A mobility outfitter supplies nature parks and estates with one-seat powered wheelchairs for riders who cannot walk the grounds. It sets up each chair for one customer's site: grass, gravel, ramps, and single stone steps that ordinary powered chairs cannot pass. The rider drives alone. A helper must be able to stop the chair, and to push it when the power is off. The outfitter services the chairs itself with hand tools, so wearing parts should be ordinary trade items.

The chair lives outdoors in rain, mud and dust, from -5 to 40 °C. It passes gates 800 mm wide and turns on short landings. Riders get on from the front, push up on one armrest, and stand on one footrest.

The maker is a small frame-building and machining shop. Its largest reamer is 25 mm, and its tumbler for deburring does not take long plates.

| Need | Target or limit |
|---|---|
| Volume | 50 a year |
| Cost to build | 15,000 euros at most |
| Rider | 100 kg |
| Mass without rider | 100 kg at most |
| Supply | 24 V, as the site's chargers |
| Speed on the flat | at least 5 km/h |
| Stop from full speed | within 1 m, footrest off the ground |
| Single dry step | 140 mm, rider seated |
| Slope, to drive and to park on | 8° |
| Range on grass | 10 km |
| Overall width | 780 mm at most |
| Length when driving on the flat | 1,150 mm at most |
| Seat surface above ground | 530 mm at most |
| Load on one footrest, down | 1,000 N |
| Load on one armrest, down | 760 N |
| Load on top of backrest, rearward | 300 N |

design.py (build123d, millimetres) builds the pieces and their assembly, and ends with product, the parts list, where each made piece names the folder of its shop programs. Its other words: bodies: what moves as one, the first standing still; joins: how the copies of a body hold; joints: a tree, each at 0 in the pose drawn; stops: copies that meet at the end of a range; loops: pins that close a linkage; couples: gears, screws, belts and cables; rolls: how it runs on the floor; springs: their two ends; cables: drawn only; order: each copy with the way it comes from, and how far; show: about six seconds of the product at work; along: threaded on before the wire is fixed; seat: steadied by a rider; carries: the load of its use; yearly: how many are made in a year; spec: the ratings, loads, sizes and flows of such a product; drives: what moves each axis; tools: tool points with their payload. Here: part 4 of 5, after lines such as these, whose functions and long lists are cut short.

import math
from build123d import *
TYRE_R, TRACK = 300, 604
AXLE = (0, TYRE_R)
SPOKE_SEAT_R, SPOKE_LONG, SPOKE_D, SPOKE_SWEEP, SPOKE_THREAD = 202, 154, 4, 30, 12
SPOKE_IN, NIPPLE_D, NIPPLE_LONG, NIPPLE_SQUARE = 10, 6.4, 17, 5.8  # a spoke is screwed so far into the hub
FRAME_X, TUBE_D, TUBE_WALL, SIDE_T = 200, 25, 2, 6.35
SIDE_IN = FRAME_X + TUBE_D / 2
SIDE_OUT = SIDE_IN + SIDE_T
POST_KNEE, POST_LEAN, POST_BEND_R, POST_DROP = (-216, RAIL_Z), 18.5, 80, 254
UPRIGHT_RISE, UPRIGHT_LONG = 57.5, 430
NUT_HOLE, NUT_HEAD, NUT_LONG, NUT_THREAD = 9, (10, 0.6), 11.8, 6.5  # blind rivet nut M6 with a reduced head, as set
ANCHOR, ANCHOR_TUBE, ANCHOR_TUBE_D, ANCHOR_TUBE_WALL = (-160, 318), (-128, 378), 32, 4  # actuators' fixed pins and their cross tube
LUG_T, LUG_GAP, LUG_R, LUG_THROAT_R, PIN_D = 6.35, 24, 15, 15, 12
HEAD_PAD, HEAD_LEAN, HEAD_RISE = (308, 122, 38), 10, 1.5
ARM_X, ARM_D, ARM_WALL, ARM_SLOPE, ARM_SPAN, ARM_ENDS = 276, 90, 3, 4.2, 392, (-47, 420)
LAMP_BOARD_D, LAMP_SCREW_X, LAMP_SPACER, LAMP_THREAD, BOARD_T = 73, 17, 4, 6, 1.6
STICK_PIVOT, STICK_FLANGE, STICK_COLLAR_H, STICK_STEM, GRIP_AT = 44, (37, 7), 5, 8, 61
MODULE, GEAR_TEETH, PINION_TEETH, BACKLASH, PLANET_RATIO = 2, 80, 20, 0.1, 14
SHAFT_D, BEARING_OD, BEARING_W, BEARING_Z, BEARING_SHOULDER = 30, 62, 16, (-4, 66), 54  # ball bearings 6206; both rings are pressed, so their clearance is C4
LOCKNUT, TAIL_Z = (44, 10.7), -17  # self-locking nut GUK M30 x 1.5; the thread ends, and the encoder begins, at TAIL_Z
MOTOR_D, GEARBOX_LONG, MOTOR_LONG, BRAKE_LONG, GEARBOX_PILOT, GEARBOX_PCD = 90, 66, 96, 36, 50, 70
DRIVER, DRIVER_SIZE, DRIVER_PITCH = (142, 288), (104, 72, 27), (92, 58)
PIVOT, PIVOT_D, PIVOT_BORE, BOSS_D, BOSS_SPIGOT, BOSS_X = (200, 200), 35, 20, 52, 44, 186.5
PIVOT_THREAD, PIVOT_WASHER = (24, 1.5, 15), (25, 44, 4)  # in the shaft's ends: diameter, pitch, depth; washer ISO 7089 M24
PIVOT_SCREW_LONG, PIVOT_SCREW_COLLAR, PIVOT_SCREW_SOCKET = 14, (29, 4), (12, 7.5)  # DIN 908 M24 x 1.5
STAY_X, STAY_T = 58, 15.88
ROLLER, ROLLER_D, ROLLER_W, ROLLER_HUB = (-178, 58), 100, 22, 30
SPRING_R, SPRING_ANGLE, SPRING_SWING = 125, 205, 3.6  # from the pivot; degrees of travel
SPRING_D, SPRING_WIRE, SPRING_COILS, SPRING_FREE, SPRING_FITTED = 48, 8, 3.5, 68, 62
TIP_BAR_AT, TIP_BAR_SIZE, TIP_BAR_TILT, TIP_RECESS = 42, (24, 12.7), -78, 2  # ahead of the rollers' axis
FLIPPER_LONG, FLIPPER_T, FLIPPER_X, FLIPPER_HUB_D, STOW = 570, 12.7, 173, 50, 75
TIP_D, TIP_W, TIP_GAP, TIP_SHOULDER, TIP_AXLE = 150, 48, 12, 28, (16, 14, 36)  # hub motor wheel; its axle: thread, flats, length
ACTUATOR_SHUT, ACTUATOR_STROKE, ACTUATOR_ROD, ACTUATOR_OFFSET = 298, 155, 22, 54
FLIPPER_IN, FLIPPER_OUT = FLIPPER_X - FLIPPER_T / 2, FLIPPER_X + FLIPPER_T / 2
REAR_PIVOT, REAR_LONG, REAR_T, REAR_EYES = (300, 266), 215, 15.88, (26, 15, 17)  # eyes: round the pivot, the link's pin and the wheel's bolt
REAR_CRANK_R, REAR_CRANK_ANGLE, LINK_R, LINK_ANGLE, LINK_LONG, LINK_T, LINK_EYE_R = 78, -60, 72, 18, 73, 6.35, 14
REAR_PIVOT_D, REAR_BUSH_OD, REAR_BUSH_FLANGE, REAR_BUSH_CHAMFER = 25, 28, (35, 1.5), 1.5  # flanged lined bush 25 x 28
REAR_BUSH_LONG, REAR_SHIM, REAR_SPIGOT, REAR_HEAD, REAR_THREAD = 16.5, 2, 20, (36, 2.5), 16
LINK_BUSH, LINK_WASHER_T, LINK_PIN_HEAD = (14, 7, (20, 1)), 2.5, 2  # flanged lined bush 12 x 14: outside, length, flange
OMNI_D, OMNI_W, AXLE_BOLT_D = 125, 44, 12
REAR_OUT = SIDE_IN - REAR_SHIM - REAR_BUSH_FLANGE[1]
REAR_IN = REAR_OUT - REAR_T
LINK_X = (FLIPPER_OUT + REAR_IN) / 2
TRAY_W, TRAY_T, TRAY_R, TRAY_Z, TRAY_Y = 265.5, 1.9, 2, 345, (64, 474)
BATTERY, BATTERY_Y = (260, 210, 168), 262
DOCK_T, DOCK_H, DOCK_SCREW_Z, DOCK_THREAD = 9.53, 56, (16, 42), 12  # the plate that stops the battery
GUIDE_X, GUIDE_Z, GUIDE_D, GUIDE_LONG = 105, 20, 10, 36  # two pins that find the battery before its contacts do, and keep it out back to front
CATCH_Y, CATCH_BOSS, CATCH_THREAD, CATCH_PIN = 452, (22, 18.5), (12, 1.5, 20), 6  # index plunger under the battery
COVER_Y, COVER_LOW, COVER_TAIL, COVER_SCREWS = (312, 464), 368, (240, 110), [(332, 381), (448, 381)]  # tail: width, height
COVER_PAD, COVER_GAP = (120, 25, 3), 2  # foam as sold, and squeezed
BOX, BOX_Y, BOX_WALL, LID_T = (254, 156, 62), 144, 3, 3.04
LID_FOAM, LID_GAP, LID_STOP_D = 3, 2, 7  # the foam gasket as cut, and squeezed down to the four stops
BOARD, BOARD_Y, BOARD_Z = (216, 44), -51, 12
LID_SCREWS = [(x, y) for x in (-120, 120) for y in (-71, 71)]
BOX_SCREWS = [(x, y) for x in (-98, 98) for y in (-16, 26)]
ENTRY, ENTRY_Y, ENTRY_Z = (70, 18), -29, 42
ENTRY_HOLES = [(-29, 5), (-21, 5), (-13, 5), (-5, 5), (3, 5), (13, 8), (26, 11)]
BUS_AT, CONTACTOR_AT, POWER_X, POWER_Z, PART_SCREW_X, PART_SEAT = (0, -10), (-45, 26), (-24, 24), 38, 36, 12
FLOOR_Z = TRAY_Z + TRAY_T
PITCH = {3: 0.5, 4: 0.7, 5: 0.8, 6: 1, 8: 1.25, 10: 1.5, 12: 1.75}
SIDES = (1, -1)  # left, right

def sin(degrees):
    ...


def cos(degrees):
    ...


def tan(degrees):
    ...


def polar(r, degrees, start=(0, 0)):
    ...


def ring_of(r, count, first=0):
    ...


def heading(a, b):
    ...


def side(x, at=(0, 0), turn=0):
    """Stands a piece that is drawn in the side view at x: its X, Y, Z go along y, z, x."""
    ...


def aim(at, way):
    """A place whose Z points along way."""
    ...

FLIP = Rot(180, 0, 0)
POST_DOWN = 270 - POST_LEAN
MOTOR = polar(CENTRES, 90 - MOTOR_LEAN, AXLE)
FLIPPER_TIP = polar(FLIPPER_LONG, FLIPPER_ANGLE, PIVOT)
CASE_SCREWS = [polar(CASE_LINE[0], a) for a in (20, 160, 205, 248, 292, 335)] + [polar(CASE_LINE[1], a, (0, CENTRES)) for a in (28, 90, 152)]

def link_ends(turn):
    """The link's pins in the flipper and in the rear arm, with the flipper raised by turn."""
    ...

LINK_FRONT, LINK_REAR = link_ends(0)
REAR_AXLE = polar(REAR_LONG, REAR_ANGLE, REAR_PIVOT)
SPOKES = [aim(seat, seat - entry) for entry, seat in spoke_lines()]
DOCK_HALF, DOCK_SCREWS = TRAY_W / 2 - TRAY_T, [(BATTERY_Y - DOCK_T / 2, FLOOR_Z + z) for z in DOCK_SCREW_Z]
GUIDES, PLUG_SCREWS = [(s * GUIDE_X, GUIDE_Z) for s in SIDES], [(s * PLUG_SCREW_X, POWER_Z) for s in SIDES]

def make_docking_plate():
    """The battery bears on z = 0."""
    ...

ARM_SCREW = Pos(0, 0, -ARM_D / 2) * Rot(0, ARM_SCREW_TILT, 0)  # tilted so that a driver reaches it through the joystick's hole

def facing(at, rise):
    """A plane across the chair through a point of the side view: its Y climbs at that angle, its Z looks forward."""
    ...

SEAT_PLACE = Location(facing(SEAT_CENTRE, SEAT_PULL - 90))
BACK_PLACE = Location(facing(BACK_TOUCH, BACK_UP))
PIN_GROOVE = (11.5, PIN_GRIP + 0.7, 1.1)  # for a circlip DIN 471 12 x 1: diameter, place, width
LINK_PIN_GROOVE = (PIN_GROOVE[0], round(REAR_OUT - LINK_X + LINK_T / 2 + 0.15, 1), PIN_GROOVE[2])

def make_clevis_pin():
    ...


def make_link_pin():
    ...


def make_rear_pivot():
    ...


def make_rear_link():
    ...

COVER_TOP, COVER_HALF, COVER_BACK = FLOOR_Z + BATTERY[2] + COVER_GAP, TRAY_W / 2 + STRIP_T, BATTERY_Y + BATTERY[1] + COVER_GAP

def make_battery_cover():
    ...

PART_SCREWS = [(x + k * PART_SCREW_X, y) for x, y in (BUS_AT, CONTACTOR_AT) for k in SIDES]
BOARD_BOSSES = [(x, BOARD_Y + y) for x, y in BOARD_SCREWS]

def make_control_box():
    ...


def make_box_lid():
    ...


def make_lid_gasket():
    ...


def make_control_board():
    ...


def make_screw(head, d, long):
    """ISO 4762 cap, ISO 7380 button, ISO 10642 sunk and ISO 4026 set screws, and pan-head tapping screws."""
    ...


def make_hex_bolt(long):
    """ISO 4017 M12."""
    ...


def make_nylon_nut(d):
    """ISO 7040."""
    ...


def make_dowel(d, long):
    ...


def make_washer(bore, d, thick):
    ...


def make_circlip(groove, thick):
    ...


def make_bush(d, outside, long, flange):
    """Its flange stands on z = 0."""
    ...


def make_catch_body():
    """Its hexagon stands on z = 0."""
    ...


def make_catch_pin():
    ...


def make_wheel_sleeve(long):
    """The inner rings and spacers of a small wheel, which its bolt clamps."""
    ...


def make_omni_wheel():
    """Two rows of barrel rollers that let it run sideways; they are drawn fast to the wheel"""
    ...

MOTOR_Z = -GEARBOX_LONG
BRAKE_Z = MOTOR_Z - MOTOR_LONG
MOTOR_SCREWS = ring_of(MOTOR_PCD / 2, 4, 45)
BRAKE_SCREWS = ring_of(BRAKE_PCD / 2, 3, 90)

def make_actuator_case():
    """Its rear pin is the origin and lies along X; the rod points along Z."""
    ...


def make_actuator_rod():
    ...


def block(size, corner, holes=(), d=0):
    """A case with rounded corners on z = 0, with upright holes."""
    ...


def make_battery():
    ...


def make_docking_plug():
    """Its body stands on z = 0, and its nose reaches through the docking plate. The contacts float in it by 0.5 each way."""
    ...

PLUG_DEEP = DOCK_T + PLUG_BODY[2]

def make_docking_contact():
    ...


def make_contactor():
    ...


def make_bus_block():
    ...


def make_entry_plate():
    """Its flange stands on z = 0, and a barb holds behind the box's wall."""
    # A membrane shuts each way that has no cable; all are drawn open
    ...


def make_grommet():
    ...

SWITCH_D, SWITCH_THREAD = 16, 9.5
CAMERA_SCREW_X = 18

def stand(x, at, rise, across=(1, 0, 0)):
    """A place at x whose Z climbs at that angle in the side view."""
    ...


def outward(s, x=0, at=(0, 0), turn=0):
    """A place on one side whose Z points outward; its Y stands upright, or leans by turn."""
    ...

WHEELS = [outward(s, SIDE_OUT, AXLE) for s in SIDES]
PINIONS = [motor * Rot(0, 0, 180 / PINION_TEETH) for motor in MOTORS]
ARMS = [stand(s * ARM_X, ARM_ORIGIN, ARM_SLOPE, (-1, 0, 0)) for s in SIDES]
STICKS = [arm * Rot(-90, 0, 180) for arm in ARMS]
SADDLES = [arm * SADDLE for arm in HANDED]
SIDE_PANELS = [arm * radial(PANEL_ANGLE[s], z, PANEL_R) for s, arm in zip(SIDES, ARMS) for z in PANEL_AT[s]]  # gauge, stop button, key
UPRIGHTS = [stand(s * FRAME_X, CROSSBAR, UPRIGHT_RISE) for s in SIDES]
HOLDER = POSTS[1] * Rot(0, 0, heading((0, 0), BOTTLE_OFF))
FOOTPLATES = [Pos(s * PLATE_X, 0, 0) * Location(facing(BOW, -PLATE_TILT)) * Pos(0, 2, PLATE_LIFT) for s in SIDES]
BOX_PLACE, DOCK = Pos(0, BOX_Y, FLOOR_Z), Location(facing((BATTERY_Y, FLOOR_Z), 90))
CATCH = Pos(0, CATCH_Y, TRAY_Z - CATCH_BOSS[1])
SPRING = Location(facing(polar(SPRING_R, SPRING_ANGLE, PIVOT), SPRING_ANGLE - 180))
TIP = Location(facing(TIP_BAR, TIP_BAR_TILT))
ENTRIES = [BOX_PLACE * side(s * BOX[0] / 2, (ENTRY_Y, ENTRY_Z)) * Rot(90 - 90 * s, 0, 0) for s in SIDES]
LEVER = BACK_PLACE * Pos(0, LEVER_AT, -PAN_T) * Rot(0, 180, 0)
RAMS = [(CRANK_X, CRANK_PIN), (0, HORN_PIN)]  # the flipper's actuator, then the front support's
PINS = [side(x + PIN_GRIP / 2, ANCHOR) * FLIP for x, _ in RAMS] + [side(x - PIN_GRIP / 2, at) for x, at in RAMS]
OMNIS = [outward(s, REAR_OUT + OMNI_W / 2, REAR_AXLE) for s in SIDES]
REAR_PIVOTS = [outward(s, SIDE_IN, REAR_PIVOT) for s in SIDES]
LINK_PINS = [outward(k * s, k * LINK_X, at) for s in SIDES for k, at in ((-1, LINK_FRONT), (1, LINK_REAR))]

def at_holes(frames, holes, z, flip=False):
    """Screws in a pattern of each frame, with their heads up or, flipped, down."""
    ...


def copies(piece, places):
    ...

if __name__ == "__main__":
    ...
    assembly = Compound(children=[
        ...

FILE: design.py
        *copies(make_bush(REAR_PIVOT_D, REAR_BUSH_OD, REAR_BUSH_LONG, REAR_BUSH_FLANGE),
                at_holes(REAR_PIVOTS, [(0, 0)], REAR_OUT - SIDE_IN)),  # Rear bush
        *copies(make_washer(REAR_PIVOT_D + 0.1, REAR_BUSH_FLANGE[0], REAR_SHIM), at_holes(REAR_PIVOTS, [(0, 0)], -REAR_SHIM)),  # Rear shim
        *copies(make_rear_pivot(), REAR_PIVOTS),  # Rear pivot
        *copies(make_washer(10.5, 30, 2.5), at_holes(REAR_PIVOTS, [(0, 0)], SIDE_T)),  # Rear washer
        *copies(make_screw("cap", 10, 16), at_holes(REAR_PIVOTS, [(0, 0)], SIDE_T + 2.5)),  # Rear screw
        *copies(make_rear_link(), [side(s * LINK_X, LINK_FRONT, heading(LINK_FRONT, LINK_REAR)) for s in SIDES]),  # Rear link
        *copies(make_bush(PIN_D, *LINK_BUSH), at_holes(LINK_PINS, [(0, 0)], LINK_T / 2)),  # Link bush
        *copies(make_link_pin(), at_holes(LINK_PINS, [(0, 0)], -LINK_T / 2 - 0.05)),  # Link pin
        *copies(make_washer(13, 24, LINK_WASHER_T), at_holes(LINK_PINS, [(0, 0)], REAR_IN - LINK_X - LINK_WASHER_T)
                + at_holes(LINK_PINS[::2], [(0, 0)], LINK_X - FLIPPER_IN)),  # Link washer
        *copies(make_circlip(PIN_GROOVE[0], 1), at_holes(LINK_PINS, [(0, 0)], LINK_PIN_GROOVE[1] - LINK_T / 2)),  # Link circlip
        *copies(make_omni_wheel(), OMNIS),  # Omni wheel
        *copies(make_wheel_sleeve(OMNI_W), OMNIS),  # Omni sleeve
        *copies(make_hex_bolt(80), at_holes(OMNIS, [(0, 0)], -OMNI_W / 2 - REAR_T, True)),  # Omni bolt
        *copies(make_washer(13, 24, 2.5), at_holes(OMNIS, [(0, 0)], OMNI_W / 2)),  # Omni washer
        *copies(make_nylon_nut(AXLE_BOLT_D), at_holes(OMNIS, [(0, 0)], OMNI_W / 2 + 2.5)),  # Omni nut
        *copies(make_actuator_case(), [stand(x, ANCHOR, heading(ANCHOR, pin)) for x, pin in RAMS]),  # Actuator case
        *copies(make_actuator_rod(), [stand(x, pin, heading(ANCHOR, pin)) for x, pin in RAMS]),  # Actuator rod
        *copies(make_clevis_pin(), PINS),  # Clevis pin
        *copies(make_circlip(PIN_GROOVE[0], 1), at_holes(PINS, [(0, 0)], PIN_GROOVE[1] + 0.05)),  # Pin circlip

        BOX_PLACE * make_control_box(),  # Control box-1
        BOX_PLACE * Pos(0, 0, BOX[2] - (LID_FOAM - LID_GAP) / 2) * make_lid_gasket(),  # Lid gasket-1
        BOX_PLACE * Pos(0, 0, BOX[2] + LID_GAP) * make_box_lid(),  # Box lid-1
        *copies(make_screw("pan", 3.5, 13), at_holes([BOX_PLACE], LID_SCREWS, BOX[2] + LID_GAP + LID_T)),  # Lid screw
        *copies(make_screw("pan", 3.5, 13), at_holes([BOX_PLACE], BOX_SCREWS, -TRAY_T, True)),  # Box screw
        BOX_PLACE * Pos(0, BOARD_Y, BOARD_Z) * make_control_board(),  # Control board-1
        *copies(make_screw("pan", 2.9, 9.5), at_holes([BOX_PLACE], BOARD_BOSSES, BOARD_Z + BOARD_T)),  # Board screw
        BOX_PLACE * Pos(*CONTACTOR_AT, PART_SEAT) * make_contactor(),  # Contactor-1
        BOX_PLACE * Pos(*BUS_AT, PART_SEAT) * make_bus_block(),  # Bus block-1
        *copies(make_screw("pan", 3.5, 13), at_holes([BOX_PLACE], PART_SCREWS, PART_SEAT + 4)),  # Part screw
        *copies(make_entry_plate(), ENTRIES),  # Entry plate
        *copies(make_grommet(), [BOX_PLACE * aim((x, BOX[1] / 2, POWER_Z), (0, 1, 0)) for x in POWER_X]),  # Grommet
        DOCK * make_docking_plate(),  # Docking plate-1
        *copies(make_screw("button", 5, 12), [outward(s, TRAY_W / 2, at) for s in SIDES for at in DOCK_SCREWS]),  # Docking screw
        *copies(make_dowel(GUIDE_D, GUIDE_LONG), at_holes([DOCK], GUIDES, DOCK_T, True)),  # Guide pin
        DOCK * Pos(0, POWER_Z, DOCK_T) * make_docking_plug(),  # Docking plug-1
        *copies(make_docking_contact(), [aim((x, BATTERY_Y, FLOOR_Z + POWER_Z), (0, 1, 0)) for x in POWER_X]),  # Docking contact
        *copies(make_screw("cap", 4, 25), at_holes([DOCK], PLUG_SCREWS, PLUG_DEEP)),  # Plug screw
        Pos(0, BATTERY_Y, FLOOR_Z) * make_battery(),  # Battery-1
        Location() * make_battery_cover(),  # Battery cover-1
        *copies(block(COVER_PAD, 2), [Pos(0, sum(COVER_Y) / 2, COVER_TOP) * FLIP,
                                      Location(facing((COVER_BACK, COVER_TOP - COVER_TAIL[1] / 2), 90))]),  # Cover pad
        CATCH * FLIP * make_catch_body(),  # Catch body-1
        CATCH * FLIP * make_catch_pin(),  # Catch pin-1
        *copies(make_screw("button", 4, 6), [outward(s, COVER_HALF + TRAY_T, at) for s in SIDES for at in COVER_SCREWS]),  # Cover screw
    ])


# ---------------------------------------------------------------- The product
BLACK, BRONZE, GREY, FOAM, NYLON = "#262628 paint", "#bda490 paint", "#b0a9a3 paint", "#3a3a3d plastic", "#1e1e20 plastic"
ANODISED = "#1c1c1e anodised"
S355, S235, ALLOY = "structural steel S355", "mild steel S235", "alloy steel 42CrMo4"
ALU, SHEET_ALU = "aluminium 6061-T6", "aluminium 5052-H32"
MADE = {
    "Side plate": (S355, BLACK), "Seat beam": (S355, BLACK), "Seat rib": (S355, BLACK), "Tray brace": (S355, BLACK),
    "Anchor tube": (S355, BLACK), "Anchor lug": (S355, BLACK), "Pivot boss": (S355, BLACK), "Battery tray": (S235, BLACK),
    "Tray strip": (S235, BLACK), "Catch boss": (S235, BLACK), "Docking plate": (ALU, "aluminium"), "Arm support": (S355, BRONZE),
    "Arm foot": (S235, BRONZE), "Front post": (S355, BLACK), "Side rail": (S355, BLACK), "Back upright": (S355, BRONZE), "Arm stub": (S355, BRONZE),
    "Back crossbar": (S355, BLACK), "Fender stud": (S235, BLACK), "Foot bow": (S355, BLACK), "Leg bar": (S355, BLACK),
    "Leg collar": (S235, BLACK), "Foot rib": (S355, BLACK), "Footplate": (S355, "#55555c paint"),
    "Heel guard": (S355, "#55555c paint"), "Bottle holder": ("PA12", NYLON),
    "Seat pan": (SHEET_ALU, BLACK), "Back plate": (SHEET_ALU, BLACK), "Back spine": (SHEET_ALU, BLACK), "Back clamp": (ALU, "aluminium"),
    "Seat cushion": ("foam", FOAM), "Back cushion": ("foam", FOAM), "Back pad": ("foam", FOAM),
    "Left arm housing": (ALU, GREY), "Right arm housing": (ALU, GREY), "Stick collar": ("PA12", NYLON),
    "Nose block": (ALU, "aluminium"), "Rear cap": (ALU, GREY), "Grip": ("PA12", NYLON), "Arm pad": ("foam", "#878180 plastic"),
    "Lamp bezel": (ALU, BLACK), "Lamp lens": ("acrylic", "white plastic"), "Lamp board": ("FR4", "green"), "Drive plate": (ALU, ANODISED),
    "Case gasket": ("card", "#6b7a5a plastic"), "Gear case": (ALU, ANODISED), "Bearing housing": (ALU, ANODISED),
    "Wheel shaft": (ALLOY, "zinc steel"), "Wheel gear": ("case-hardening steel 16MnCr5", "steel"),
    "Pinion": ("case-hardening steel 16MnCr5", "steel"), "Hub": (ALU, ANODISED), "Left fender": ("PA12", NYLON), "Right fender": ("PA12", NYLON),
    "Pivot shaft": (ALLOY, "chrome"), "Front hub": (S355, BLACK), "Horn": (S355, BLACK), "Spring post": (S355, BLACK),
    "Front spring": ("spring steel", "blackened steel"), "Spring seat": (ALU, BLACK), "Stay hub": (ALU, BLACK), "Stay": (ALU, BLACK),
    "Tip bar": (ALU, BLACK), "Flipper hub": (ALU, BLACK), "Flipper arm": (ALU, BLACK), "Crank plate": (ALU, BLACK), "Flipper tie": (ALU, BLACK),
    "Knee tube": (ALU, BLACK), "Rear arm": (ALU, BLACK), "Rear pivot": (ALLOY, "zinc steel"), "Rear link": (S355, BLACK),
    "Link pin": (ALLOY, "zinc steel"), "Clevis pin": (ALLOY, "zinc steel"), "Control box": ("PA12", NYLON),
    "Lid gasket": ("foam", FOAM), "Box lid": (SHEET_ALU, BLACK), "Control board": ("FR4", "green"),
    "Battery cover": (SHEET_ALU, BLACK)}
STANDARD = {
    "Leg screw": "ISO7380 M6x12", "Holder screw": "TAPPING 3.5x16", "Camera screw": "ISO4762 M4x25", "Flipper bumper": "FOOT 12x6",
    "Seat screw": "ISO7380 M6x16", "Back screw": "ISO7380 M5x12", "Lever screw": "ISO4762 M3x8", "Arm screw": "ISO4762 M6x25",
    "Stick seal": "ORING 29x2", "Bezel seal": "ORING 82x1.5",
    "Joystick screw": "ISO4026 M4x12", "Lamp screw": "ISO4762 M3x10", "Bezel screw": "ISO7380 M4x8", "Case dowel": "ISO2338 5x20",
    "Case screw": "ISO4762 M5x45", "Housing screw": "ISO10642 M5x12", "Encoder screw": "ISO4026 M4x6", "Reader screw": "ISO4762 M3x25",
    "Gearbox screw": "ISO4762 M6x16", "Motor screw": "ISO4762 M5x100", "Brake screw": "ISO4762 M4x45", "Drive dowel": "ISO2338 8x16",
    "Drive bolt": "ISO4762 M8x20", "Driver screw": "ISO4762 M4x10", "Hub bolt": "ISO4762 M10x25", "Fender screw": "ISO7380 M6x12",
    "Pivot washer": "ISO7089 M24", "Spring screw": "ISO4762 M10x20", "Rear screw": "ISO4762 M10x16", "Link washer": "ISO7089 M12",
    "Lid screw": "TAPPING 3.5x13", "Box screw": "TAPPING 3.5x13", "Board screw": "TAPPING 2.9x9.5", "Part screw": "TAPPING 3.5x13",
    "Docking screw": "ISO7380 M5x12", "Guide pin": "ISO2338 10x36", "Plug screw": "ISO4762 M4x25", "Cover screw": "ISO7380 M4x6",
    "Clip screw": "ISO7380 M5x10", "Drive washer": "ISO7089 M8", "Hub washer": "ISO7089 M10", "Roller bolt": "ISO4762 M12x65",
    "Roller washer": "ISO7089 M12", "Roller nut": "ISO7040 M12", "Omni bolt": "ISO4017 M12x80", "Omni washer": "ISO7089 M12",
    "Omni nut": "ISO7040 M12", "Tip washer": "ISO7089 M16", "Tip nut": "ISO7040 M16"}


def threads(male, d, places, start, end, pitch=None):
    return [{"male": male, "d": d, "pitch": pitch or PITCH[d], "from": [x, y, start], "to": [x, y, end]} for x, y in places]


def unit(name, material, finish, grams, **more):
    return {"bought": name, "material": material, "finish": finish, "grams": grams, **more}


ON_AXIS = [(0, 0)]
BEARING, GEARBOX = "deep groove ball bearing 6206-2RS, 30 x 62 x 16, clearance C4", "two-stage planetary gearbox 90 mm, 14 to 1, 80 N m"
WHEEL_MOTOR = "brushless steering motor 24 V 600 W, 3000 rpm, 1.9 N m, 6 N m peak, Hall sensors"
BRAKE = "spring-applied brake 1.5 N m, 24 V 20 W, bore 11, 87 x 36, with flange and cable release"
FRONT_ROLLER = "polyurethane wheel 100 x 22, bore 12, ball bearings, 150 kg"
OMNI_WHEEL = "double omni wheel 125 x 44, bore 12, ball bearings, 80 kg"
TIP_WHEEL = "geared hub motor wheel 150 x 48, 24 V 200 W, 8 N m, 25 N m peak, 240 rpm, with Hall sensors, CAN driver and solid rubber tyre"
CATCH_KIT = "spring-loaded index plunger M12 x 1.5, pin 6, travel 6, no rest position"
ENCODER = "magnetic ring encoder 41 mm with reading head, bore 15, 16384 steps, 5 V"
JOYSTICK = "two-axis Hall joystick 5 V, 30 mm body with locating hole, spring centred, sealed"
ACTUATOR = "electric linear actuator 24 V, 8000 N, 14 mm/s, stroke 155, self-locking, with driver, position sensor and end switches"
CAMERA_KIT = "action camera with handlebar clamp"  # it runs on its own cell
DOCKING_PLUG = "two-pole docking plug 175 A with floating contacts"
LARGE_WASHER = unit("large washer ISO 7093 M10 x 30", "steel", "zinc steel", 12)
PANEL_THREAD = threads(True, SWITCH_D, ON_AXIS, 0, -SWITCH_THREAD, 1)
CIRCLIP = unit("shaft circlip DIN 471 12 x 1, groove 11.5 x 1.1", "spring steel", "blackened steel", 0.5, flexible=True)
BOUGHT = {
    "Post sleeve": unit("foam grip tape 4 mm", "foam", "#4f4b49 plastic", 12), "Rail sleeve": unit("foam grip tape 2.5 mm", "foam", NYLON, 8),
    "Post band": unit("cable tie 4 x 150", "PA6", "#8a8a8e plastic", 1, flexible=True),
    "Anchor plug": unit("ribbed rubber plug for tube 32 x 4", "rubber", "black rubber", 4),
    "Support plug": unit("ribbed rubber plug for tube 25 x 2", "rubber", "black rubber", 3),
    "Upright grommet": unit("plug grommet 21, for a 5 mm cable", "rubber", "black rubber", 3),
    "Seat nut": unit("steel rivet nut M6 with a small head, for a 9 hole in a wall to 3, drawn as set", "zinc steel", "zinc steel", 3.4,
                     threads=threads(False, 6, ON_AXIS, NUT_THREAD - NUT_LONG, -NUT_LONG)),
    "Cable clip": unit("P-clip 5 mm, band 12 wide, rubber-lined steel, M5", "zinc steel", "zinc steel", 4.8),
    "Arm clip": unit("P-clip 6 mm, band 12 wide, rubber-lined steel, M5", "zinc steel", "zinc steel", 5),
    "Fender washer": unit("large washer ISO 7093 M6 x 18", "steel", "blackened steel", 2.8),
    "Cushion tape": unit("self-adhesive hook-and-loop tape 50 x 180, both halves", "fabric", NYLON, 9),
    "Cover pad": unit("self-adhesive foam pad 120 x 25 x 3", "foam", FOAM, 1.5),
    "Bottle": unit("vacuum bottle 0.5 l", "stainless steel", "#38363a paint", 290, prop=True),
    "Camera": unit(CAMERA_KIT, "PC", NYLON, 165, threads=threads(False, 4, [(k * CAMERA_SCREW_X, 0) for k in SIDES], 0.5, 16)),
    "Camera clamp": unit(CAMERA_KIT, "PC", NYLON, 12),
    "Release lever": unit("locking lever for two Bowden cables, with sealed freewheel switch, 1 NC, 24 V 3 A", "PA6-GF30", "#c0281e plastic", 80),
    "Arm knob": unit("knurled thumb screw M8 x 35, head 36", "stainless steel", "chrome", 75, threads=threads(True, 8, ON_AXIS, 0, 35)),
    "Stop button": unit("emergency stop button 16 mm, 30 mm head, twist release, 1 NC, with panel seal", "PA6", "#c0281e plastic", 16,
                        threads=PANEL_THREAD),
    "Key switch": unit("key switch 16 mm, off and on, 24 V 3 A, with panel seal", "zinc", "chrome", 30, threads=PANEL_THREAD),
    "Battery gauge": unit("battery gauge 16 mm for 25.6 V, two wires, with panel seal", "PC", NYLON, 12, threads=PANEL_THREAD),
    "Blanking plug": unit("blanking plug 16 mm, with panel seal", "PA6", NYLON, 3, threads=PANEL_THREAD),
    "Switch nut": unit("fixing ring M16 x 1", "PA6", NYLON, 1, threads=threads(False, SWITCH_D, ON_AXIS, 0, -4, 1)),
    "Joystick base": unit(JOYSTICK, "PA6-GF30", "chrome", 45), "Joystick stem": unit(JOYSTICK, "stainless steel", "blackened steel", 35),
    "Lamp spacer": unit("spacer sleeve M3 x 4", "PA6", "white plastic", 0.1),
    "Reader spacer": unit("spacer sleeve M3 x 10", "aluminium", "aluminium", 0.5),
    "Case vent": unit("membrane vent M6", "stainless steel", "stainless steel", 4, threads=threads(True, 6, ON_AXIS, 0, -6)),
    "Bearing outer ring": unit(BEARING, "bearing steel 100Cr6", "steel", 135),
    "Bearing inner ring": unit(BEARING, "bearing steel 100Cr6", "steel", 65),
    "Shaft seal": unit("rotary shaft seal 40 x 62 x 7, type AS, nbr", "rubber", "black rubber", 27),
    "Gear key": unit("parallel key DIN 6885 A 8 x 7 x 50", "steel C45", "steel", 21),
    "Pinion key": unit("parallel key DIN 6885 A 6 x 6 x 20", "steel C45", "steel", 5),
    "Locknut": unit("self-locking bearing nut GUK M30 x 1.5, 44 x 10.7", "steel C45", "steel", 55,
                    threads=threads(False, SHAFT_D, ON_AXIS, 0, -LOCKNUT[1], 1.5)),
    "Encoder ring": unit(ENCODER, "mild steel S235", "blackened steel", 112,
                         threads=[{"male": False, "d": 4, "pitch": 0.7, "from": [13.5, 0, 14], "to": [7.5, 0, 14]}]),
    "Encoder reader": unit(ENCODER, "zinc", "zinc", 32),
    "Gearbox case": unit(GEARBOX, "steel", "blackened steel", 1150,
                         threads=threads(False, 6, ring_of(GEARBOX_PCD / 2, 4, 45), 0, -13) + threads(False, 5, MOTOR_SCREWS, MOTOR_Z, MOTOR_Z + 13)),
    "Gearbox carrier": unit(GEARBOX, "steel", "steel", 640), "Gearbox sun": unit(GEARBOX, "steel", "steel", 70),
    "Pinion circlip": unit("shaft circlip DIN 471 18 x 1.2, groove 17 x 1.3", "spring steel", "blackened steel", 1.1, flexible=True),
    "Motor stator": unit(WHEEL_MOTOR, "aluminium, iron and copper", "aluminium", 1750,
                         threads=threads(False, 4, BRAKE_SCREWS, BRAKE_Z, BRAKE_Z + 11)),
    "Motor rotor": unit(WHEEL_MOTOR, "steel and magnets", "steel", 750),
    "Brake body": unit(BRAKE, "mild steel S235", "zinc steel", 850), "Brake disc": unit(BRAKE, "steel with linings", "blackened steel", 90),
    "Motor driver": unit("sealed brushless motor driver 24 V, 30 A, 90 A peak, CAN, with a fused 20 A outlet", "aluminium", "aluminium", 340),
    "Rim": unit("motorcycle rim 17 x 2.15, 36 holes, with rim tape", "aluminium", "#2c2c30 paint", 1700),
    "Spoke": unit("straight-pull spoke 4 x 154, M4 at both ends", "stainless steel", "stainless steel", 15,
                  threads=threads(True, SPOKE_D, ON_AXIS, 0, SPOKE_THREAD) + threads(True, SPOKE_D, ON_AXIS, SPOKE_LONG, SPOKE_LONG - 20)),
    "Spoke nipple": unit("spoke nipple M4 x 20, square 5.8", "brass", "chrome", 4, threads=threads(False, SPOKE_D, ON_AXIS, -NIPPLE_LONG, 3)),
    "Tyre": unit("knobby tyre 3.25-17 with inner tube, 600 x 98", "rubber", "black rubber", 4600),
    "Spring washer": LARGE_WASHER, "Rear washer": LARGE_WASHER,
    "Pivot screw": unit("screw plug DIN908 M24x1.5, steel, hexagon socket 12", S235, "zinc steel", 59.1,
                        threads=threads(True, PIVOT_THREAD[0], ON_AXIS, -1.5 * PIVOT_THREAD[1], -PIVOT_SCREW_LONG, PIVOT_THREAD[1])),
    "Pivot bush": unit("flanged plain bush 35 x 39 x 16, flange 47, bronze with PTFE lining", "bronze", "bronze", 38),
    "Rear bush": unit("flanged plain bush 25 x 28 x 16.5, flange 35, bronze with PTFE lining", "bronze", "bronze", 20),
    "Link bush": unit("flanged plain bush 12 x 14 x 7, flange 20, bronze with PTFE lining", "bronze", "bronze", 3.4),
    "Rear shim": unit("support washer DIN 988 25 x 35 x 2", "spring steel", "steel", 7.4),
    "Tip switch": unit("diffuse photoelectric switch M12 x 1, 24 V, range 60, sealed, three-core cable at the side", "stainless steel",
                       "stainless steel", 22, threads=threads(True, 12, ON_AXIS, TIP_RECESS, TIP_BAR_SIZE[1], 1)),
    "Tip motor": unit(TIP_WHEEL, "steel and copper", "steel", 1100, threads=threads(True, TIP_AXLE[0], ON_AXIS, -TIP_AXLE[2], -10, 2)),
    "Tip wheel": unit(TIP_WHEEL, "aluminium and rubber", "black rubber", 800),
    "Roller": unit(FRONT_ROLLER, "polyurethane", "#a8937c plastic", 185), "Roller sleeve": unit(FRONT_ROLLER, "steel", "steel", 25),
    "Omni wheel": unit(OMNI_WHEEL, "aluminium and polyurethane", "#3a3a3e plastic", 485), "Omni sleeve": unit(OMNI_WHEEL, "steel", "steel", 35),
    "Actuator case": unit(ACTUATOR, "aluminium and steel", "#5a5d62 paint", 2700), "Actuator rod": unit(ACTUATOR, "stainless steel", "chrome", 480),
    "Pin circlip": CIRCLIP, "Link circlip": CIRCLIP,
    "Catch body": unit(CATCH_KIT, "steel", "zinc steel", 16, threads=threads(True, CATCH_THREAD[0], ON_AXIS, -1, -CATCH_THREAD[2], CATCH_THREAD[1])),
    "Catch pin": unit(CATCH_KIT, "stainless steel and PA6", NYLON, 16),
    "Contactor": unit("contactor 24 V 150 A, coil 6 W, with 125 A fuse, and a 3 A resetting breaker on its control tap", "PBT-GF30", NYLON, 260),
    "Bus block": unit("two-pole distribution block 200 A, with a resetting breaker for each branch", "PBT-GF30", "#b8b8b0 plastic", 140),
    "Entry plate": unit("split cable entry frame 70 x 18 for leads with plugs, seven ways", "rubber", "black rubber", 9),
    "Grommet": unit("rubber grommet 8 x 12", "rubber", "black rubber", 1),
    "Docking plug": unit(DOCKING_PLUG, "PC", "#c0281e plastic", 80),
    "Docking contact": unit(DOCKING_PLUG, "copper", "copper", 26),
    "Battery": unit("lithium iron phosphate battery 25.6 V 40 Ah, 120 A peak, with protection circuit, thermistor and charging socket",
                    "ABS", "#34363a plastic", 11000)}
PIECES = {**{name: {"folder": name.lower().replace(" ", "_"), "material": material, "finish": finish} for name, (material, finish) in MADE.items()},
          **{name: {"bought": size} for name, size in STANDARD.items()}, **BOUGHT}


def names(piece, *numbers):
    return [f"{piece}-{n}" for n in numbers or (1,)]


def share(k, counts):
    """The copies of one side, k = 0 left and 1 right, from how many of each piece a side has."""
    return [f"{piece}-{k * count + n + 1}" for piece, count in counts.items() for n in range(count)]


def both(counts):
    return share(0, counts) + share(1, counts)


def point(place, x=0, y=0, z=0):
    return [round(c, 3) for c in (place * Pos(x, y, z)).position]


def way(place, x=0, y=0, z=1):
    return [round(c, 5) for c in ((place * Pos(x, y, z)).position - place.position).normalized()]


def slope(rise):
    return [0, round(cos(rise), 5), round(sin(rise), 5)]


ACROSS, RIGHT, REAR, FRONT, ABOVE, BELOW = [1, 0, 0], [-1, 0, 0], [0, 1, 0], [0, -1, 0], [0, 0, 1], [0, 0, -1]
HANDS = list(zip((0, 1), SIDES, ("left", "right")))

# ---- Bodies and joints
FLIPPER_RANGE, SUPPORT_RANGE, STICK_RANGE = [-40, STOW], [-15, 33], [-15, 15]  # each actuator's end switches are set to its range
ROLLERS_DOWN = 1.1  # the front support's angle with its rollers on the floor
BODIES = {"frame": names("Side plate", 1, 2),
          "flipper": [*both({"Flipper hub": 1, "Flipper arm": 1, "Crank plate": 1, "Tip motor": 1, "Tip washer": 1, "Tip nut": 1, "Arm clip": 2}),
                      *names("Pivot bush", 5, 6, 7, 8), *names("Clip screw", 3, 4, 5, 6), *names("Link pin", 1, 3), *names("Link circlip", 1, 3),
                      *names("Link washer", 1, 3, 5, 6), "Flipper tie-1", "Knee tube-1", "Clevis pin-3", "Pin circlip-3"],
          "front support": [*both({"Horn": 1, "Pivot bush": 1}), "Front hub-1", "Spring post-1", "Front spring-1", "Spring washer-1",
                            "Spring screw-1", "Clevis pin-4", "Pin circlip-4"],
          "front fork": [*both({"Stay": 1, "Stay hub": 1, "Cable clip": 1, "Clip screw": 1}), *names("Pivot bush", 3, 4),
                         *both({"Roller sleeve": 1, "Roller bolt": 1, "Roller washer": 1, "Roller nut": 1}),
                         "Spring seat-1", "Tip bar-1", "Tip switch-1"],
          "battery catch": ["Catch pin-1"]}
JOINTS, COUPLES, LOOPS, MOTOR_DRIVES = [], [], [], []


def hinge(name, on, x, at, **more):
    return {"name": name, "type": "hinge", "on": on, "moves": name, "at": [x, *at], "axis": ACROSS, **more}


def span(angles):
    return [math.floor(min(angles)), math.ceil(max(angles))]


LINKAGE = [link_ends(turn) for turn in range(FLIPPER_RANGE[0], FLIPPER_RANGE[1] + 1)]
REAR_SWING = [heading(REAR_PIVOT, rear) - heading(REAR_PIVOT, LINK_REAR) for _, rear in LINKAGE]
LINK_SWING = [heading(*pins) - heading(LINK_FRONT, LINK_REAR) - arm for pins, arm in zip(LINKAGE, REAR_SWING)]

for k, s, hand in HANDS:
    BODIES |= {f"{hand} wheel": share(k, {"Tyre": 1, "Rim": 1, "Spoke": len(SPOKES), "Spoke nipple": len(SPOKES), "Hub": 1, "Hub washer": 4,
                                          "Hub bolt": 4, "Wheel shaft": 1, "Gear key": 1, "Wheel gear": 1,
                                          "Bearing inner ring": 2, "Locknut": 1, "Encoder ring": 1, "Encoder screw": 1}),
               f"{hand} pinion": share(k, {"Pinion": 1, "Gearbox carrier": 1, "Pinion key": 1, "Pinion circlip": 1}),
               f"{hand} rotor": share(k, {"Motor rotor": 1, "Gearbox sun": 1, "Brake disc": 1}),
               f"{hand} rear arm": share(k, {"Rear arm": 1, "Rear bush": 1, "Omni sleeve": 1, "Omni bolt": 1, "Omni washer": 1, "Omni nut": 1})
               + [f"Link {piece}-{2 * k + 2}" for piece in ("pin", "washer", "circlip")],
               f"{hand} rear link": share(k, {"Rear link": 1, "Link bush": 2}), f"{hand} tip wheel": share(k, {"Tip wheel": 1}),
               f"{hand} omni wheel": share(k, {"Omni wheel": 1}), f"{hand} roller": share(k, {"Roller": 1}),
               f"{hand} joystick": share(k, {"Joystick stem": 1, "Grip": 1})}
    JOINTS += [hinge(f"{hand} wheel", "frame", s * TRACK / 2, AXLE), hinge(f"{hand} pinion", "frame", s * SIDE_OUT, MOTOR),
               hinge(f"{hand} rotor", "frame", s * (SIDE_OUT + MOTOR_Z), MOTOR),
               hinge(f"{hand} tip wheel", "flipper", s * (FLIPPER_IN - TIP_GAP - TIP_W / 2), FLIPPER_TIP),
               hinge(f"{hand} rear arm", "frame", s * (REAR_IN + REAR_T / 2), REAR_PIVOT, range=span(REAR_SWING)),
               hinge(f"{hand} rear link", f"{hand} rear arm", s * LINK_X, LINK_REAR, range=span(LINK_SWING)),
               hinge(f"{hand} omni wheel", f"{hand} rear arm", s * (REAR_OUT + OMNI_W / 2), REAR_AXLE),
               hinge(f"{hand} roller", "front fork", s * (STAY_X + (STAY_T + ROLLER_HUB) / 2), ROLLER),
               {"name": f"{hand} joystick", "type": "ball", "on": "frame", "moves": f"{hand} joystick", "at": point(STICKS[k], z=STICK_PIVOT),
                "axis": way(STICKS[k]),
                "range": STICK_RANGE, "holds_by": share(k, {"Joystick base": 1, "Joystick stem": 1})}]
    COUPLES += [{"follows": f"{hand} pinion", "drive": f"{hand} wheel", "ratio": -GEAR_TEETH / PINION_TEETH,
                 "between": share(k, {"Pinion": 1, "Wheel gear": 1})},
                {"follows": f"{hand} rotor", "drive": f"{hand} pinion", "ratio": PLANET_RATIO,
                 "between": share(k, {"Gearbox sun": 1, "Gearbox carrier": 1}), "unit": True}]
    LOOPS += [{"between": [f"{hand} rear link", "flipper"], "at": [s * LINK_X, *LINK_FRONT], "axis": ACROSS}]
    # 1.9 N m, 6 at the peak, and 3000 rpm through 56 to 1 at 85%: 6 km/h
    MOTOR_DRIVES += [{"joint": f"{hand} wheel", "by": share(k, {"Motor stator": 1, "Motor rotor": 1}), "rated": 90, "peak": 280, "speed": 320,
                      "brake": True},
                     {"joint": f"{hand} tip wheel", "by": share(k, {"Tip motor": 1, "Tip wheel": 1}), "rated": 8, "peak": 25, "speed": 1440}]

# It drives and steers with the flipper stowed, on its tyres and omni wheels. Up to 3 km/h the sprung rollers ride 8 over the floor and pass
# a sill of 15 or a ramp of 10 degrees; faster, they are set down on it. The brakes give 168 N m at the wheels and hold it on 15 degrees;
# from 6 km/h they stop it on its rollers in 0.6 m, with the footrest clear of the floor.
# At a step of 160 the flipper rises by 21 degrees and the front support by 15; the chair leans back by 16, and the rollers pass over the edge.
# The tyres stay loaded. The tip wheels push them against the edge with 620 N, at 23 N m each, and they climb it with 110 N m each,
# while the flipper goes down with 490 N m at most. This asks a friction of 0.7. The front support lifts nothing: it comes down on the tread.
# With the flipper 17 degrees down the chair drives on, level, until the tip wheels meet the riser; they climb it as the flipper rises.
# 8000 N and 14 mm/s on the crank and on the horn, as they stand when the tips are on the floor
# The crank's lever shortens toward both ends: the flipper has 540 N m at 17 degrees down, 360 at 40 down and 405 at the stow
for k, (link, reach, torque, speed) in enumerate((("flipper", FLIPPER_RANGE, 600, 10), ("front support", SUPPORT_RANGE, 860, 7))):
    x, pin = RAMS[k]
    swept = [polar(math.dist(PIVOT, pin), heading(PIVOT, pin) + turn, PIVOT) for turn in range(reach[0], reach[1] + 1)]
    swing = [heading(ANCHOR, p) - heading(ANCHOR, pin) for p in swept]
    shut = ACTUATOR_SHUT - math.dist(ANCHOR, pin)
    BODIES |= {f"{link} actuator": share(k, {"Actuator case": 1}), f"{link} rod": share(k, {"Actuator rod": 1})}
    JOINTS += [hinge(link, "frame", 0, PIVOT, range=reach),
               hinge(f"{link} actuator", "frame", x, ANCHOR, range=span(swing)),
               {"name": f"{link} rod", "type": "slide", "on": f"{link} actuator", "moves": f"{link} rod", "at": [x, *pin],
                "axis": slope(heading(ANCHOR, pin)), "range": [shut, shut + ACTUATOR_STROKE]}]
    LOOPS += [{"between": [f"{link} rod", link], "at": [x, *pin], "axis": ACROSS}]
    # The actuator has no brake: its screw locks itself
    MOTOR_DRIVES += [{"joint": link, "by": share(k, {"Actuator case": 1, "Actuator rod": 1}), "rated": torque, "peak": torque, "speed": speed,
                      "brake": True}]
JOINTS += [hinge("front fork", "front support", 0, PIVOT, range=[-SPRING_SWING, 0]),
           {"name": "battery catch", "type": "slide", "on": "frame", "moves": "battery catch", "at": point(CATCH), "axis": BELOW,
            "range": [0, CATCH_PIN], "holds_by": ["Catch body-1", "Catch pin-1"]}]
JOINTS.sort(key=lambda joint: {"frame": 0, "front support": 1}.get(joint["on"], 2))
STOPS = [{"joint": "flipper", "at": STOW, "between": ["Flipper arm-1", "Flipper bumper-1"]},
         {"joint": "front fork", "at": 0, "between": ["Spring seat-1", "Spring washer-1"]},
         {"joint": "front fork", "at": -SPRING_SWING, "between": ["Spring seat-1", "Spring post-1"]}]
SPRINGS = [{"copy": "Front spring-1", "from": ["front fork", point(SPRING)], "to": ["front support", point(SPRING, z=SPRING_FITTED)]}]


# ---- Joins
def joined(how, first, others):
    return [[first, other, how] for other in others]


JOINS = [
    # Frame and footrest
    *joined("weld", "Battery tray-1", ["Seat beam-2", "Tray brace-1", "Catch boss-1", *names("Tray strip", 1, 2)]),
    *joined("weld", "Seat rib-1", names("Seat beam", 1, 2)), *joined("weld", "Back crossbar-1", names("Arm stub", 1, 2)),
    *joined("weld", "Anchor tube-1", names("Anchor lug", 1, 2, 3, 4)), *joined("weld", "Seat beam-1", names("Anchor lug", 1, 2, 3, 4)),
    *joined("weld", "Foot bow-1", both({"Leg collar": 1, "Foot rib": 2})), *joined("press", "Anchor tube-1", names("Anchor plug", 1, 2)),
    *joined("crimp", "Seat beam-1", names("Seat nut", 1, 2, 3, 4)), *joined("crimp", "Seat beam-2", names("Seat nut", 5, 6, 7, 8)),
    *joined("weld", "Back plate-1", names("Back spine", 1, 2)), *joined("glue", "Tray brace-1", names("Flipper bumper", 1, 2)),
    # Front support and flipper
    *joined("weld", "Front hub-1", names("Horn", 1, 2)), *joined("weld", "Spring post-1", names("Horn", 1, 2)),
    *joined("weld", "Spring seat-1", names("Stay", 1, 2)), *joined("weld", "Tip bar-1", names("Stay", 1, 2)),
    *joined("weld", "Flipper tie-1", both({"Flipper arm": 1, "Crank plate": 1})), *joined("weld", "Knee tube-1", names("Flipper arm", 1, 2)),
    *joined("weld", "Flipper hub-1", names("Crank plate", 1, 2)), *joined("press", "Front hub-1", names("Pivot bush", 1, 2)),
    # One half of each tape is stuck to the sheet and one to the cushion, which peels off for the seat's screws
    *joined("glue", "Seat pan-1", names("Cushion tape", 1, 2)), *joined("glue", "Seat cushion-1", names("Cushion tape", 1, 2)),
    *joined("glue", "Back plate-1", names("Cushion tape", 3, 4)), *joined("glue", "Back cushion-1", names("Cushion tape", 3, 4)),
    ["Back pad-1", "Back plate-1", "glue"],
    # Fittings
    *joined("snap", "Control box-1", both({"Entry plate": 1, "Grommet": 1})), *joined("press", "Docking plate-1", names("Guide pin", 1, 2)),
    *joined("glue", "Battery cover-1", names("Cover pad", 1, 2)),
    ["Bottle holder-1", "Leg bar-2", "clamp"], ["Bottle-1", "Bottle holder-1", "rests"], ["Camera-1", "Front post-1", "clamp"]]
for k, s, hand in HANDS:
    n = k + 1
    JOINS += [
        # Side frame
        *joined("weld", f"Side plate-{n}", names("Seat beam", 1, 2) + ["Anchor tube-1", "Tray brace-1"]),
        *joined("weld", f"Side plate-{n}", share(k, {"Pivot boss": 1, "Arm support": 1, "Front post": 1, "Back upright": 1})),
        *joined("weld", f"Arm support-{n}", share(k, {"Arm foot": 1, "Front post": 1, "Side rail": 1}) + [f"Fender stud-{2 * n - 1}"]),
        *joined("weld", f"Back upright-{n}", share(k, {"Side rail": 1, "Arm stub": 1})), [f"Side rail-{n}", f"Fender stud-{2 * n}", "weld"],
        [f"Post sleeve-{n}", f"Front post-{n}", "glue"], [f"Rail sleeve-{n}", f"Side rail-{n}", "glue"], [f"Post band-{n}", f"Front post-{n}", "tie"],
        [f"Support plug-{n}", f"Arm support-{n}", "press"], [f"Upright grommet-{n}", f"Back upright-{n}", "press"],
        # Footrest, fork, flipper, rear arm and armrest
        [f"Leg collar-{n}", f"Leg bar-{n}", "weld"], *joined("weld", f"Footplate-{n}", share(k, {"Foot rib": 2, "Heel guard": 1})),
        [f"Flipper hub-{n}", f"Flipper arm-{n}", "weld"], *joined("press", f"Flipper hub-{n}", names("Pivot bush", 2 * n + 3, 2 * n + 4)),
        [f"Stay hub-{n}", f"Stay-{n}", "weld"], [f"Stay hub-{n}", f"Pivot bush-{n + 2}", "press"],
        [f"Rear arm-{n}", f"Rear bush-{n}", "press"], *joined("press", f"Rear link-{n}", share(k, {"Link bush": 2})),
        *joined("glue", f"{hand.capitalize()} arm housing-1", share(k, {"Arm pad": 1, "Stick collar": 1})), [f"Grip-{n}", f"Joystick stem-{n}", "glue"],
        *joined("glue", f"Lamp bezel-{n}", share(k, {"Lamp lens": 3})),
        # Drive
        *joined("press", f"Drive plate-{n}", share(k, {"Case dowel": 2, "Drive dowel": 2}) + [f"Bearing outer ring-{2 * n - 1}"]),
        *joined("press", f"Bearing housing-{n}", [f"Shaft seal-{n}", f"Bearing outer ring-{2 * n}"]),
        *joined("press", f"Wheel shaft-{n}", share(k, {"Bearing inner ring": 2}))]


# ---- Order of assembly
def put(copies, come=None, travel=60, **more):
    return {"put": [copies] if isinstance(copies, str) else copies, **({"from": come, "travel": travel} if come else {}), **more}


def group(name, steps, come=None, travel=60, **more):
    return [{"group": name, "steps": steps}, put("@" + name, come, travel, **more)]


def each_side(counts, travel=60, sense=1):
    """Pieces that come from outboard on both sides, or from inboard."""
    return [put(share(k, counts), [sense * s, 0, 0], travel) for k, s, _ in HANDS]


def drive_steps(k, s, hand):
    out, inboard, one = [s, 0, 0], [-s, 0, 0], lambda piece, count=1: share(k, {piece: count})
    bearing = lambda n: [f"Bearing {ring} ring-{2 * k + n}" for ring in ("outer", "inner")]
    gearmotor = [put(share(k, {"Gearbox case": 1, "Gearbox carrier": 1, "Gearbox sun": 1})),
                 put(share(k, {"Motor stator": 1, "Motor rotor": 1}), inboard), put(one("Motor screw", 4), inboard, 120),
                 put(share(k, {"Brake body": 1, "Brake disc": 1}), inboard), put(one("Brake screw", 3), inboard),
                 put(one("Pinion key"), way(PINIONS[k], 1, 0, 0)), put(one("Pinion"), out),
                 put(one("Pinion circlip"), out)]
    plate = [put(one("Drive plate")), put(one("Case dowel", 2), out), put(one("Drive dowel", 2), inboard), put(bearing(1), out),
             *group(f"{hand} gearmotor", gearmotor, inboard), put(one("Gearbox screw", 4), out), put(one("Case gasket"), out)]
    housing = [put(one("Bearing housing")), put(bearing(2), inboard, 80), put(one("Shaft seal"), out)]
    drive = [put(one("Gear case")), put(one("Case vent"), out), *group(f"{hand} bearing housing", housing, inboard, 100),
             put(one("Housing screw", 6), out), put(one("Wheel shaft"), out, 160),
             put(one("Gear key"), path=[[0, s * 8, 0], [-s * 120, 0, 0]]), put(one("Wheel gear"), inboard, 120),
             *group(f"{hand} drive plate", plate, inboard, 100), put(one("Case screw", len(CASE_SCREWS)), out),
             put(one("Locknut"), inboard), put(one("Encoder ring"), inboard), put(one("Encoder screw"), [0, s, 0], 40),
             put(one("Reader spacer", 2), inboard), put(one("Encoder reader"), inboard), put(one("Reader screw", 2), inboard)]
    from_below = [[-s * 60, 0, 0], [0, 0, -260]]
    return [put(one("Motor driver"), path=from_below), put(one("Driver screw", 4), path=from_below), *group(f"{hand} drive", drive, out, 260),
            put(one("Drive washer", 4), inboard, 10), put(one("Drive bolt", 4), inboard, 30)]


def wheel_steps(k, s, hand):
    out = [s, 0, 0]
    laced = [put(share(k, {"Hub": 1})), put(share(k, {"Rim": 1}), out, 120),
             *[put(copy, way(WHEELS[k] * place), travel) for piece, travel in (("Spoke", 200), ("Spoke nipple", 50))
               for copy, place in zip(share(k, {piece: len(SPOKES)}), SPOKES)],
             put(share(k, {"Tyre": 1}), out, 120)]
    return [put(f"{hand.capitalize()} fender-1", out, 150), put(share(k, {"Fender washer": 2}), out, 130),
            put(share(k, {"Fender screw": 2}), out, 130), *group(f"{hand} wheel", laced, out, 150), put(share(k, {"Hub washer": 4}), out),
            put(share(k, {"Hub bolt": 4}), out)]


def arm_steps(k, s, hand):
    n, ahead, behind, upward = k + 1, way(ARMS[k], z=-1), way(ARMS[k]), way(STICKS[k])
    cap = [put(f"Rear cap-{n}"), put(("Stop button-1", "Blanking plug-1")[k], behind), put(f"Switch nut-{n}", ahead, 130)]
    panel = lambda part, at: [put(part, way(SIDE_PANELS[at])),
                              put(f"Switch nut-{at + 3}", path=[[-32 * c for c in way(SIDE_PANELS[at])], [190 * c for c in ahead]])]
    arm = [put(f"{hand.capitalize()} arm housing-1"), *(panel("Battery gauge-1", 0), panel("Key switch-1", 2) + panel("Stop button-2", 1))[k],
           put(f"Nose block-{n}", ahead, 90), *group(f"{hand} rear cap", cap, behind, 80), put(f"Arm pad-{n}", upward)]
    lamp = [put(f"Lamp bezel-{n}"), put(share(k, {"Lamp lens": 3}), ahead), put(share(k, {"Lamp spacer": 2}), behind), put(f"Lamp board-{n}", behind),
            put(share(k, {"Lamp screw": 2}), behind), put(f"Bezel seal-{n}", behind)]
    return [*group(f"{hand} armrest", arm, [s, 0, 0], 120), put(f"Arm screw-{n}", way(SADDLES[k] * ARM_SCREW), 120), put(f"Arm knob-{n}", upward),
            put(f"Stick collar-{n}", upward), put(f"Stick seal-{n}", upward),
            put(share(k, {"Joystick base": 1, "Joystick stem": 1}), upward),
            put(f"Joystick screw-{n}", ahead), put(f"Grip-{n}", upward), *group(f"{hand} lamp", lamp, ahead),
            put(f"Bezel screw-{n}", way(STICKS[k], z=-1), 20)]


def rear_arm_steps(k, s, hand):
    n, out, inboard = k + 1, [s, 0, 0], [-s, 0, 0]
    link = [put(f"Rear link-{n}"), put(f"Link bush-{2 * n - 1}", inboard), put(f"Link bush-{2 * n}", out)]
    arm = [put(f"Rear arm-{n}"), put(f"Rear bush-{n}", out), put(f"Link washer-{2 * n}", inboard), *group(f"{hand} rear link", link, inboard),
           put(f"Link pin-{2 * n}", inboard), put(f"Link circlip-{2 * n}", out), put(f"Omni bolt-{n}", inboard, 90),
           put(share(k, {"Omni wheel": 1, "Omni sleeve": 1}), out, 80), put(f"Omni washer-{n}", out), put(f"Omni nut-{n}", out),
           put(f"Rear pivot-{n}", inboard), put(f"Rear shim-{n}", out)]
    return [*group(f"{hand} rear arm", arm, path=[[-s * 12, 0, 0], [0, 400, 0]]), put(f"Rear washer-{n}", out), put(f"Rear screw-{n}", out)]


def link_steps(k, s, hand):
    """The link's front end is pinned to the flipper."""
    n, inboard = 2 * k + 1, [-s, 0, 0]
    return [put(f"Link washer-{n}", BELOW, 150), put(f"Link pin-{n}", [s, 0, 0]), put(f"Link washer-{k + 5}", inboard, 15),
            put(f"Link circlip-{n}", inboard, 15)]


def actuator_steps(k):
    """It goes in from the front, under the anchor tube, and is pinned between its lugs."""
    return [put(share(k, {"Actuator case": 1, "Actuator rod": 1}), path=[[0, 0, -43], [0, -560, 0]]),
            put(f"Clevis pin-{k + 1}", ACROSS, 44), put(f"Pin circlip-{k + 1}", RIGHT, 10)]


def rod_steps(k):
    return [put(f"Clevis pin-{k + 3}", RIGHT, 44), put(f"Pin circlip-{k + 3}", ACROSS, 10)]


DOWN_POST, UP_POST, UP_BACK, BACK_FACE = slope(POST_DOWN), slope(POST_DOWN - 180), slope(UPRIGHT_RISE), way(BACK_PLACE)
FRAME_STEPS = [
    put("Side plate-2"), put("Pivot boss-2", ACROSS), put(names("Seat beam", 1, 2) + ["Anchor tube-1"], ACROSS),
    put("Seat rib-1", ABOVE), put(names("Anchor lug", 1, 2, 3, 4), ACROSS, 260), put("Battery tray-1", BELOW, 300), *each_side({"Tray strip": 1}, 20),
    put("Tray brace-1", ACROSS, 440), put("Catch boss-1", BELOW),
    *group("left side", [put("Side plate-1"), put("Pivot boss-1", RIGHT)], ACROSS),
    put(names("Arm support", 1, 2), ABOVE, 120), *[put(f"Arm foot-{k + 1}", way(SADDLES[k])) for k in (0, 1)],
    put(names("Front post", 1, 2), FRONT, 200), put(names("Side rail", 1, 2), REAR, 100), put(names("Back upright", 1, 2), UP_BACK, 300),
    *group("crossbar", [put("Back crossbar-1"), *each_side({"Arm stub": 1})], UP_BACK), *each_side({"Fender stud": 2}),
    # After welding and coating
    put(both({"Post sleeve": 1, "Rail sleeve": 1}), in_place="wound"), put(names("Post band", 1, 2), in_place="tied"),
    put(both({"Seat nut": 4}), ABOVE, 20), put(names("Flipper bumper", 1, 2), REAR),
    *each_side({"Anchor plug": 1}), put(names("Support plug", 1, 2), way(ARMS[0], 0, -1, 0), 20),
    put(names("Upright grommet", 1, 2), way(UPRIGHTS[0], z=-1), 20)]
BOX_STEPS = [
    put("Control box-1"), *each_side({"Entry plate": 1}), put(names("Grommet", 1, 2), REAR),
    put(["Control board-1", "Contactor-1", "Bus block-1"], ABOVE, 80), put(both({"Board screw": 3, "Part screw": 2}), ABOVE, 80),
    put("Lid gasket-1", ABOVE)]
FOOTREST_STEPS = [
    put("Foot bow-1"), put(names("Leg bar", 1, 2), UP_POST), put(names("Leg collar", 1, 2), UP_POST, 180),
    put(both({"Foot rib": 2}), way(FOOTPLATES[0])), put(names("Footplate", 1, 2), way(FOOTPLATES[0])),
    put(names("Heel guard", 1, 2), way(FOOTPLATES[0])),
    put("Bottle holder-1", UP_POST, 180), put("Holder screw-1", way(HOLDER, 0, 1, 0))]
DOCK_STEPS = [
    put("Docking plate-1"), put(names("Guide pin", 1, 2), REAR), put(["Docking plug-1", *names("Docking contact", 1, 2)], FRONT),
    put(names("Plug screw", 1, 2), FRONT)]
HORN_STEPS = [put("Front hub-1"), *each_side({"Horn": 1}), put("Spring post-1", way(SPRING, z=-1), 100), *each_side({"Pivot bush": 1})]
SUPPORT_STEPS = [
    put("Spring seat-1"), *each_side({"Stay": 1}), *each_side({"Stay hub": 1}), put("Tip bar-1", BELOW),
    put("Pivot bush-3", ACROSS), put("Pivot bush-4", RIGHT), put("Tip switch-1", way(TIP)), put(names("Cable clip", 1, 2), RIGHT, 30),
    put(names("Clip screw", 1, 2), RIGHT, 30),
    *each_side({"Roller": 1, "Roller sleeve": 1}), *each_side({"Roller bolt": 1}, 80),
    *each_side({"Roller washer": 1}, 25, -1), *each_side({"Roller nut": 1}, 25, -1),
    put("Front spring-1", way(SPRING), 120), *group("horns", HORN_STEPS, way(SPRING), 160),
    put("Spring washer-1", way(SPRING, z=-1)), put("Spring screw-1", way(SPRING, z=-1))]
FLIPPER_STEPS = [
    put("Flipper tie-1"), put(names("Crank plate", 1, 2), ACROSS, 120), put("Flipper hub-1", ACROSS, 120), *each_side({"Flipper arm": 1}),
    put("Flipper hub-2", RIGHT, 120), put("Knee tube-1", ABOVE, 80),
    put(names("Pivot bush", 5, 8), ACROSS, 40), put(names("Pivot bush", 6, 7), RIGHT, 40),
    *each_side({"Tip motor": 1, "Tip wheel": 1}, 60, -1), *each_side({"Tip washer": 1}), *each_side({"Tip nut": 1}),
    *each_side({"Arm clip": 2}, 30, -1), put(names("Clip screw", 3, 4), RIGHT, 30), put(names("Clip screw", 5, 6), ACROSS, 30)]
SEAT_STEPS = [
    put("Seat pan-1", way(SEAT_PLACE), 100), *group("back", [put("Back plate-1"), put(names("Back spine", 1, 2), REAR)], REAR, 200),
    put(both({"Seat screw": 4}), ABOVE, 20),
    put(names("Back clamp", 1, 2), BACK_FACE), put(both({"Back screw": 2}), way(LEVER)),
    put("Release lever-1", way(LEVER)), put(names("Lever screw", 1, 2), way(LEVER)),
    put(names("Cushion tape", 1, 2), ABOVE), put(names("Cushion tape", 3, 4), BACK_FACE),
    put("Back cushion-1", BACK_FACE, 100), put("Seat cushion-1", way(SEAT_PLACE), 200), put("Back pad-1", slope(180 - HEAD_LEAN))]
COVER_STEPS = [put("Battery cover-1"), put("Cover pad-1", BELOW), put("Cover pad-2", FRONT)]
# Every screw in a metal thread is set with medium thread-locker, which also seals the holes that go through the drive plate.
ORDER = [
    *FRAME_STEPS,
    *group("control box", BOX_STEPS, REAR, 420), put(both({"Box screw": 2}), BELOW),
    *group("dock", DOCK_STEPS, REAR, 260), *each_side({"Docking screw": 2}, 30),
    *[step for hand in HANDS for step in drive_steps(*hand)],
    *group("footrest", FOOTREST_STEPS, DOWN_POST, 80), put(names("Leg screw", 1, 2), slope(-POST_LEAN), 15),
    *[step for hand in HANDS for step in rear_arm_steps(*hand)], *actuator_steps(1), *actuator_steps(0),
    *group("front support", SUPPORT_STEPS, BELOW, 300), *group("flipper", FLIPPER_STEPS, BELOW, 300),
    put("Pivot shaft-1", ACROSS, 460), *each_side({"Pivot washer": 1}), *each_side({"Pivot screw": 1}),
    *[step for hand in HANDS for step in link_steps(*hand)],
    *rod_steps(1), *rod_steps(0),
    # The cables come with their plugs on, and are laid into the split entry frames; then the box is shut
    put("Box lid-1", REAR, 420), put(both({"Lid screw": 2}), ABOVE, 80),
    *SEAT_STEPS,
    *[step for hand in HANDS for step in arm_steps(*hand) + wheel_steps(*hand)],
    put("Camera-1", ABOVE, 20), put("Camera clamp-1", BELOW, 20), put(names("Camera screw", 1, 2), BELOW, 30),
    put("Battery-1", REAR, 240), put(["Catch body-1", "Catch pin-1"], BELOW), *group("battery cover", COVER_STEPS, REAR, 200),
    *each_side({"Cover screw": 2}, 12), put("Bottle-1", UP_POST, 110)]


# ---- Wiring
def cable(d, corners, finish="black rubber", moving=None, fixed=99):
    """A cable through its corners, bent at four diameters; after the first so many corners it is fast to a moving body."""
    corners = [Vector(*c) for c in corners]
    ways = [(b - a).normalized() for a, b in zip(corners, corners[1:])]
    stations = [(0, corners[0], ways[0])]
    for k, (before, after) in enumerate(zip(ways, ways[1:]), 1):
        short = 4 * d * tan(before.get_angle(after) / 2)
        stations += [(k, corners[k] - before * short, before), (k, corners[k] + after * short, after)]
    stations += [(len(ways), corners[-1], ways[-1])]
    return {"d": d, "finish": finish,
            "through": [["frame" if k < fixed else moving, [round(c, 2) for c in at], [round(c, 4) for c in to]] for k, at, to in stations]}


LEAD_Z, BOARD_TOP, SUPPLY_Z = FLOOR_Z + ENTRY_Z, FLOOR_Z + BOARD_Z + BOARD_T, FLOOR_Z + POWER_Z
ARM_WAY, BRAKE_WAY, RAM_WAY, DRIVER_WAY, SWITCH_WAY, RAM_POWER_WAY, DRIVER_POWER_WAY = (BOX_Y + ENTRY_Y + y for y, _ in ENTRY_HOLES)
DRIVER_X, DRIVER_FRONT, DRIVER_TOP = SIDE_IN - DRIVER_SIZE[2] / 2, DRIVER[0] - DRIVER_SIZE[0] / 2, DRIVER[1] + DRIVER_SIZE[1] / 2
BUS_Y, CONTACTOR_Y, LAMP_Z = BOX_Y + BUS_AT[1], BOX_Y + CONTACTOR_AT[1], ARM_ENDS[0] + LAMP_SPACER + BOARD_T
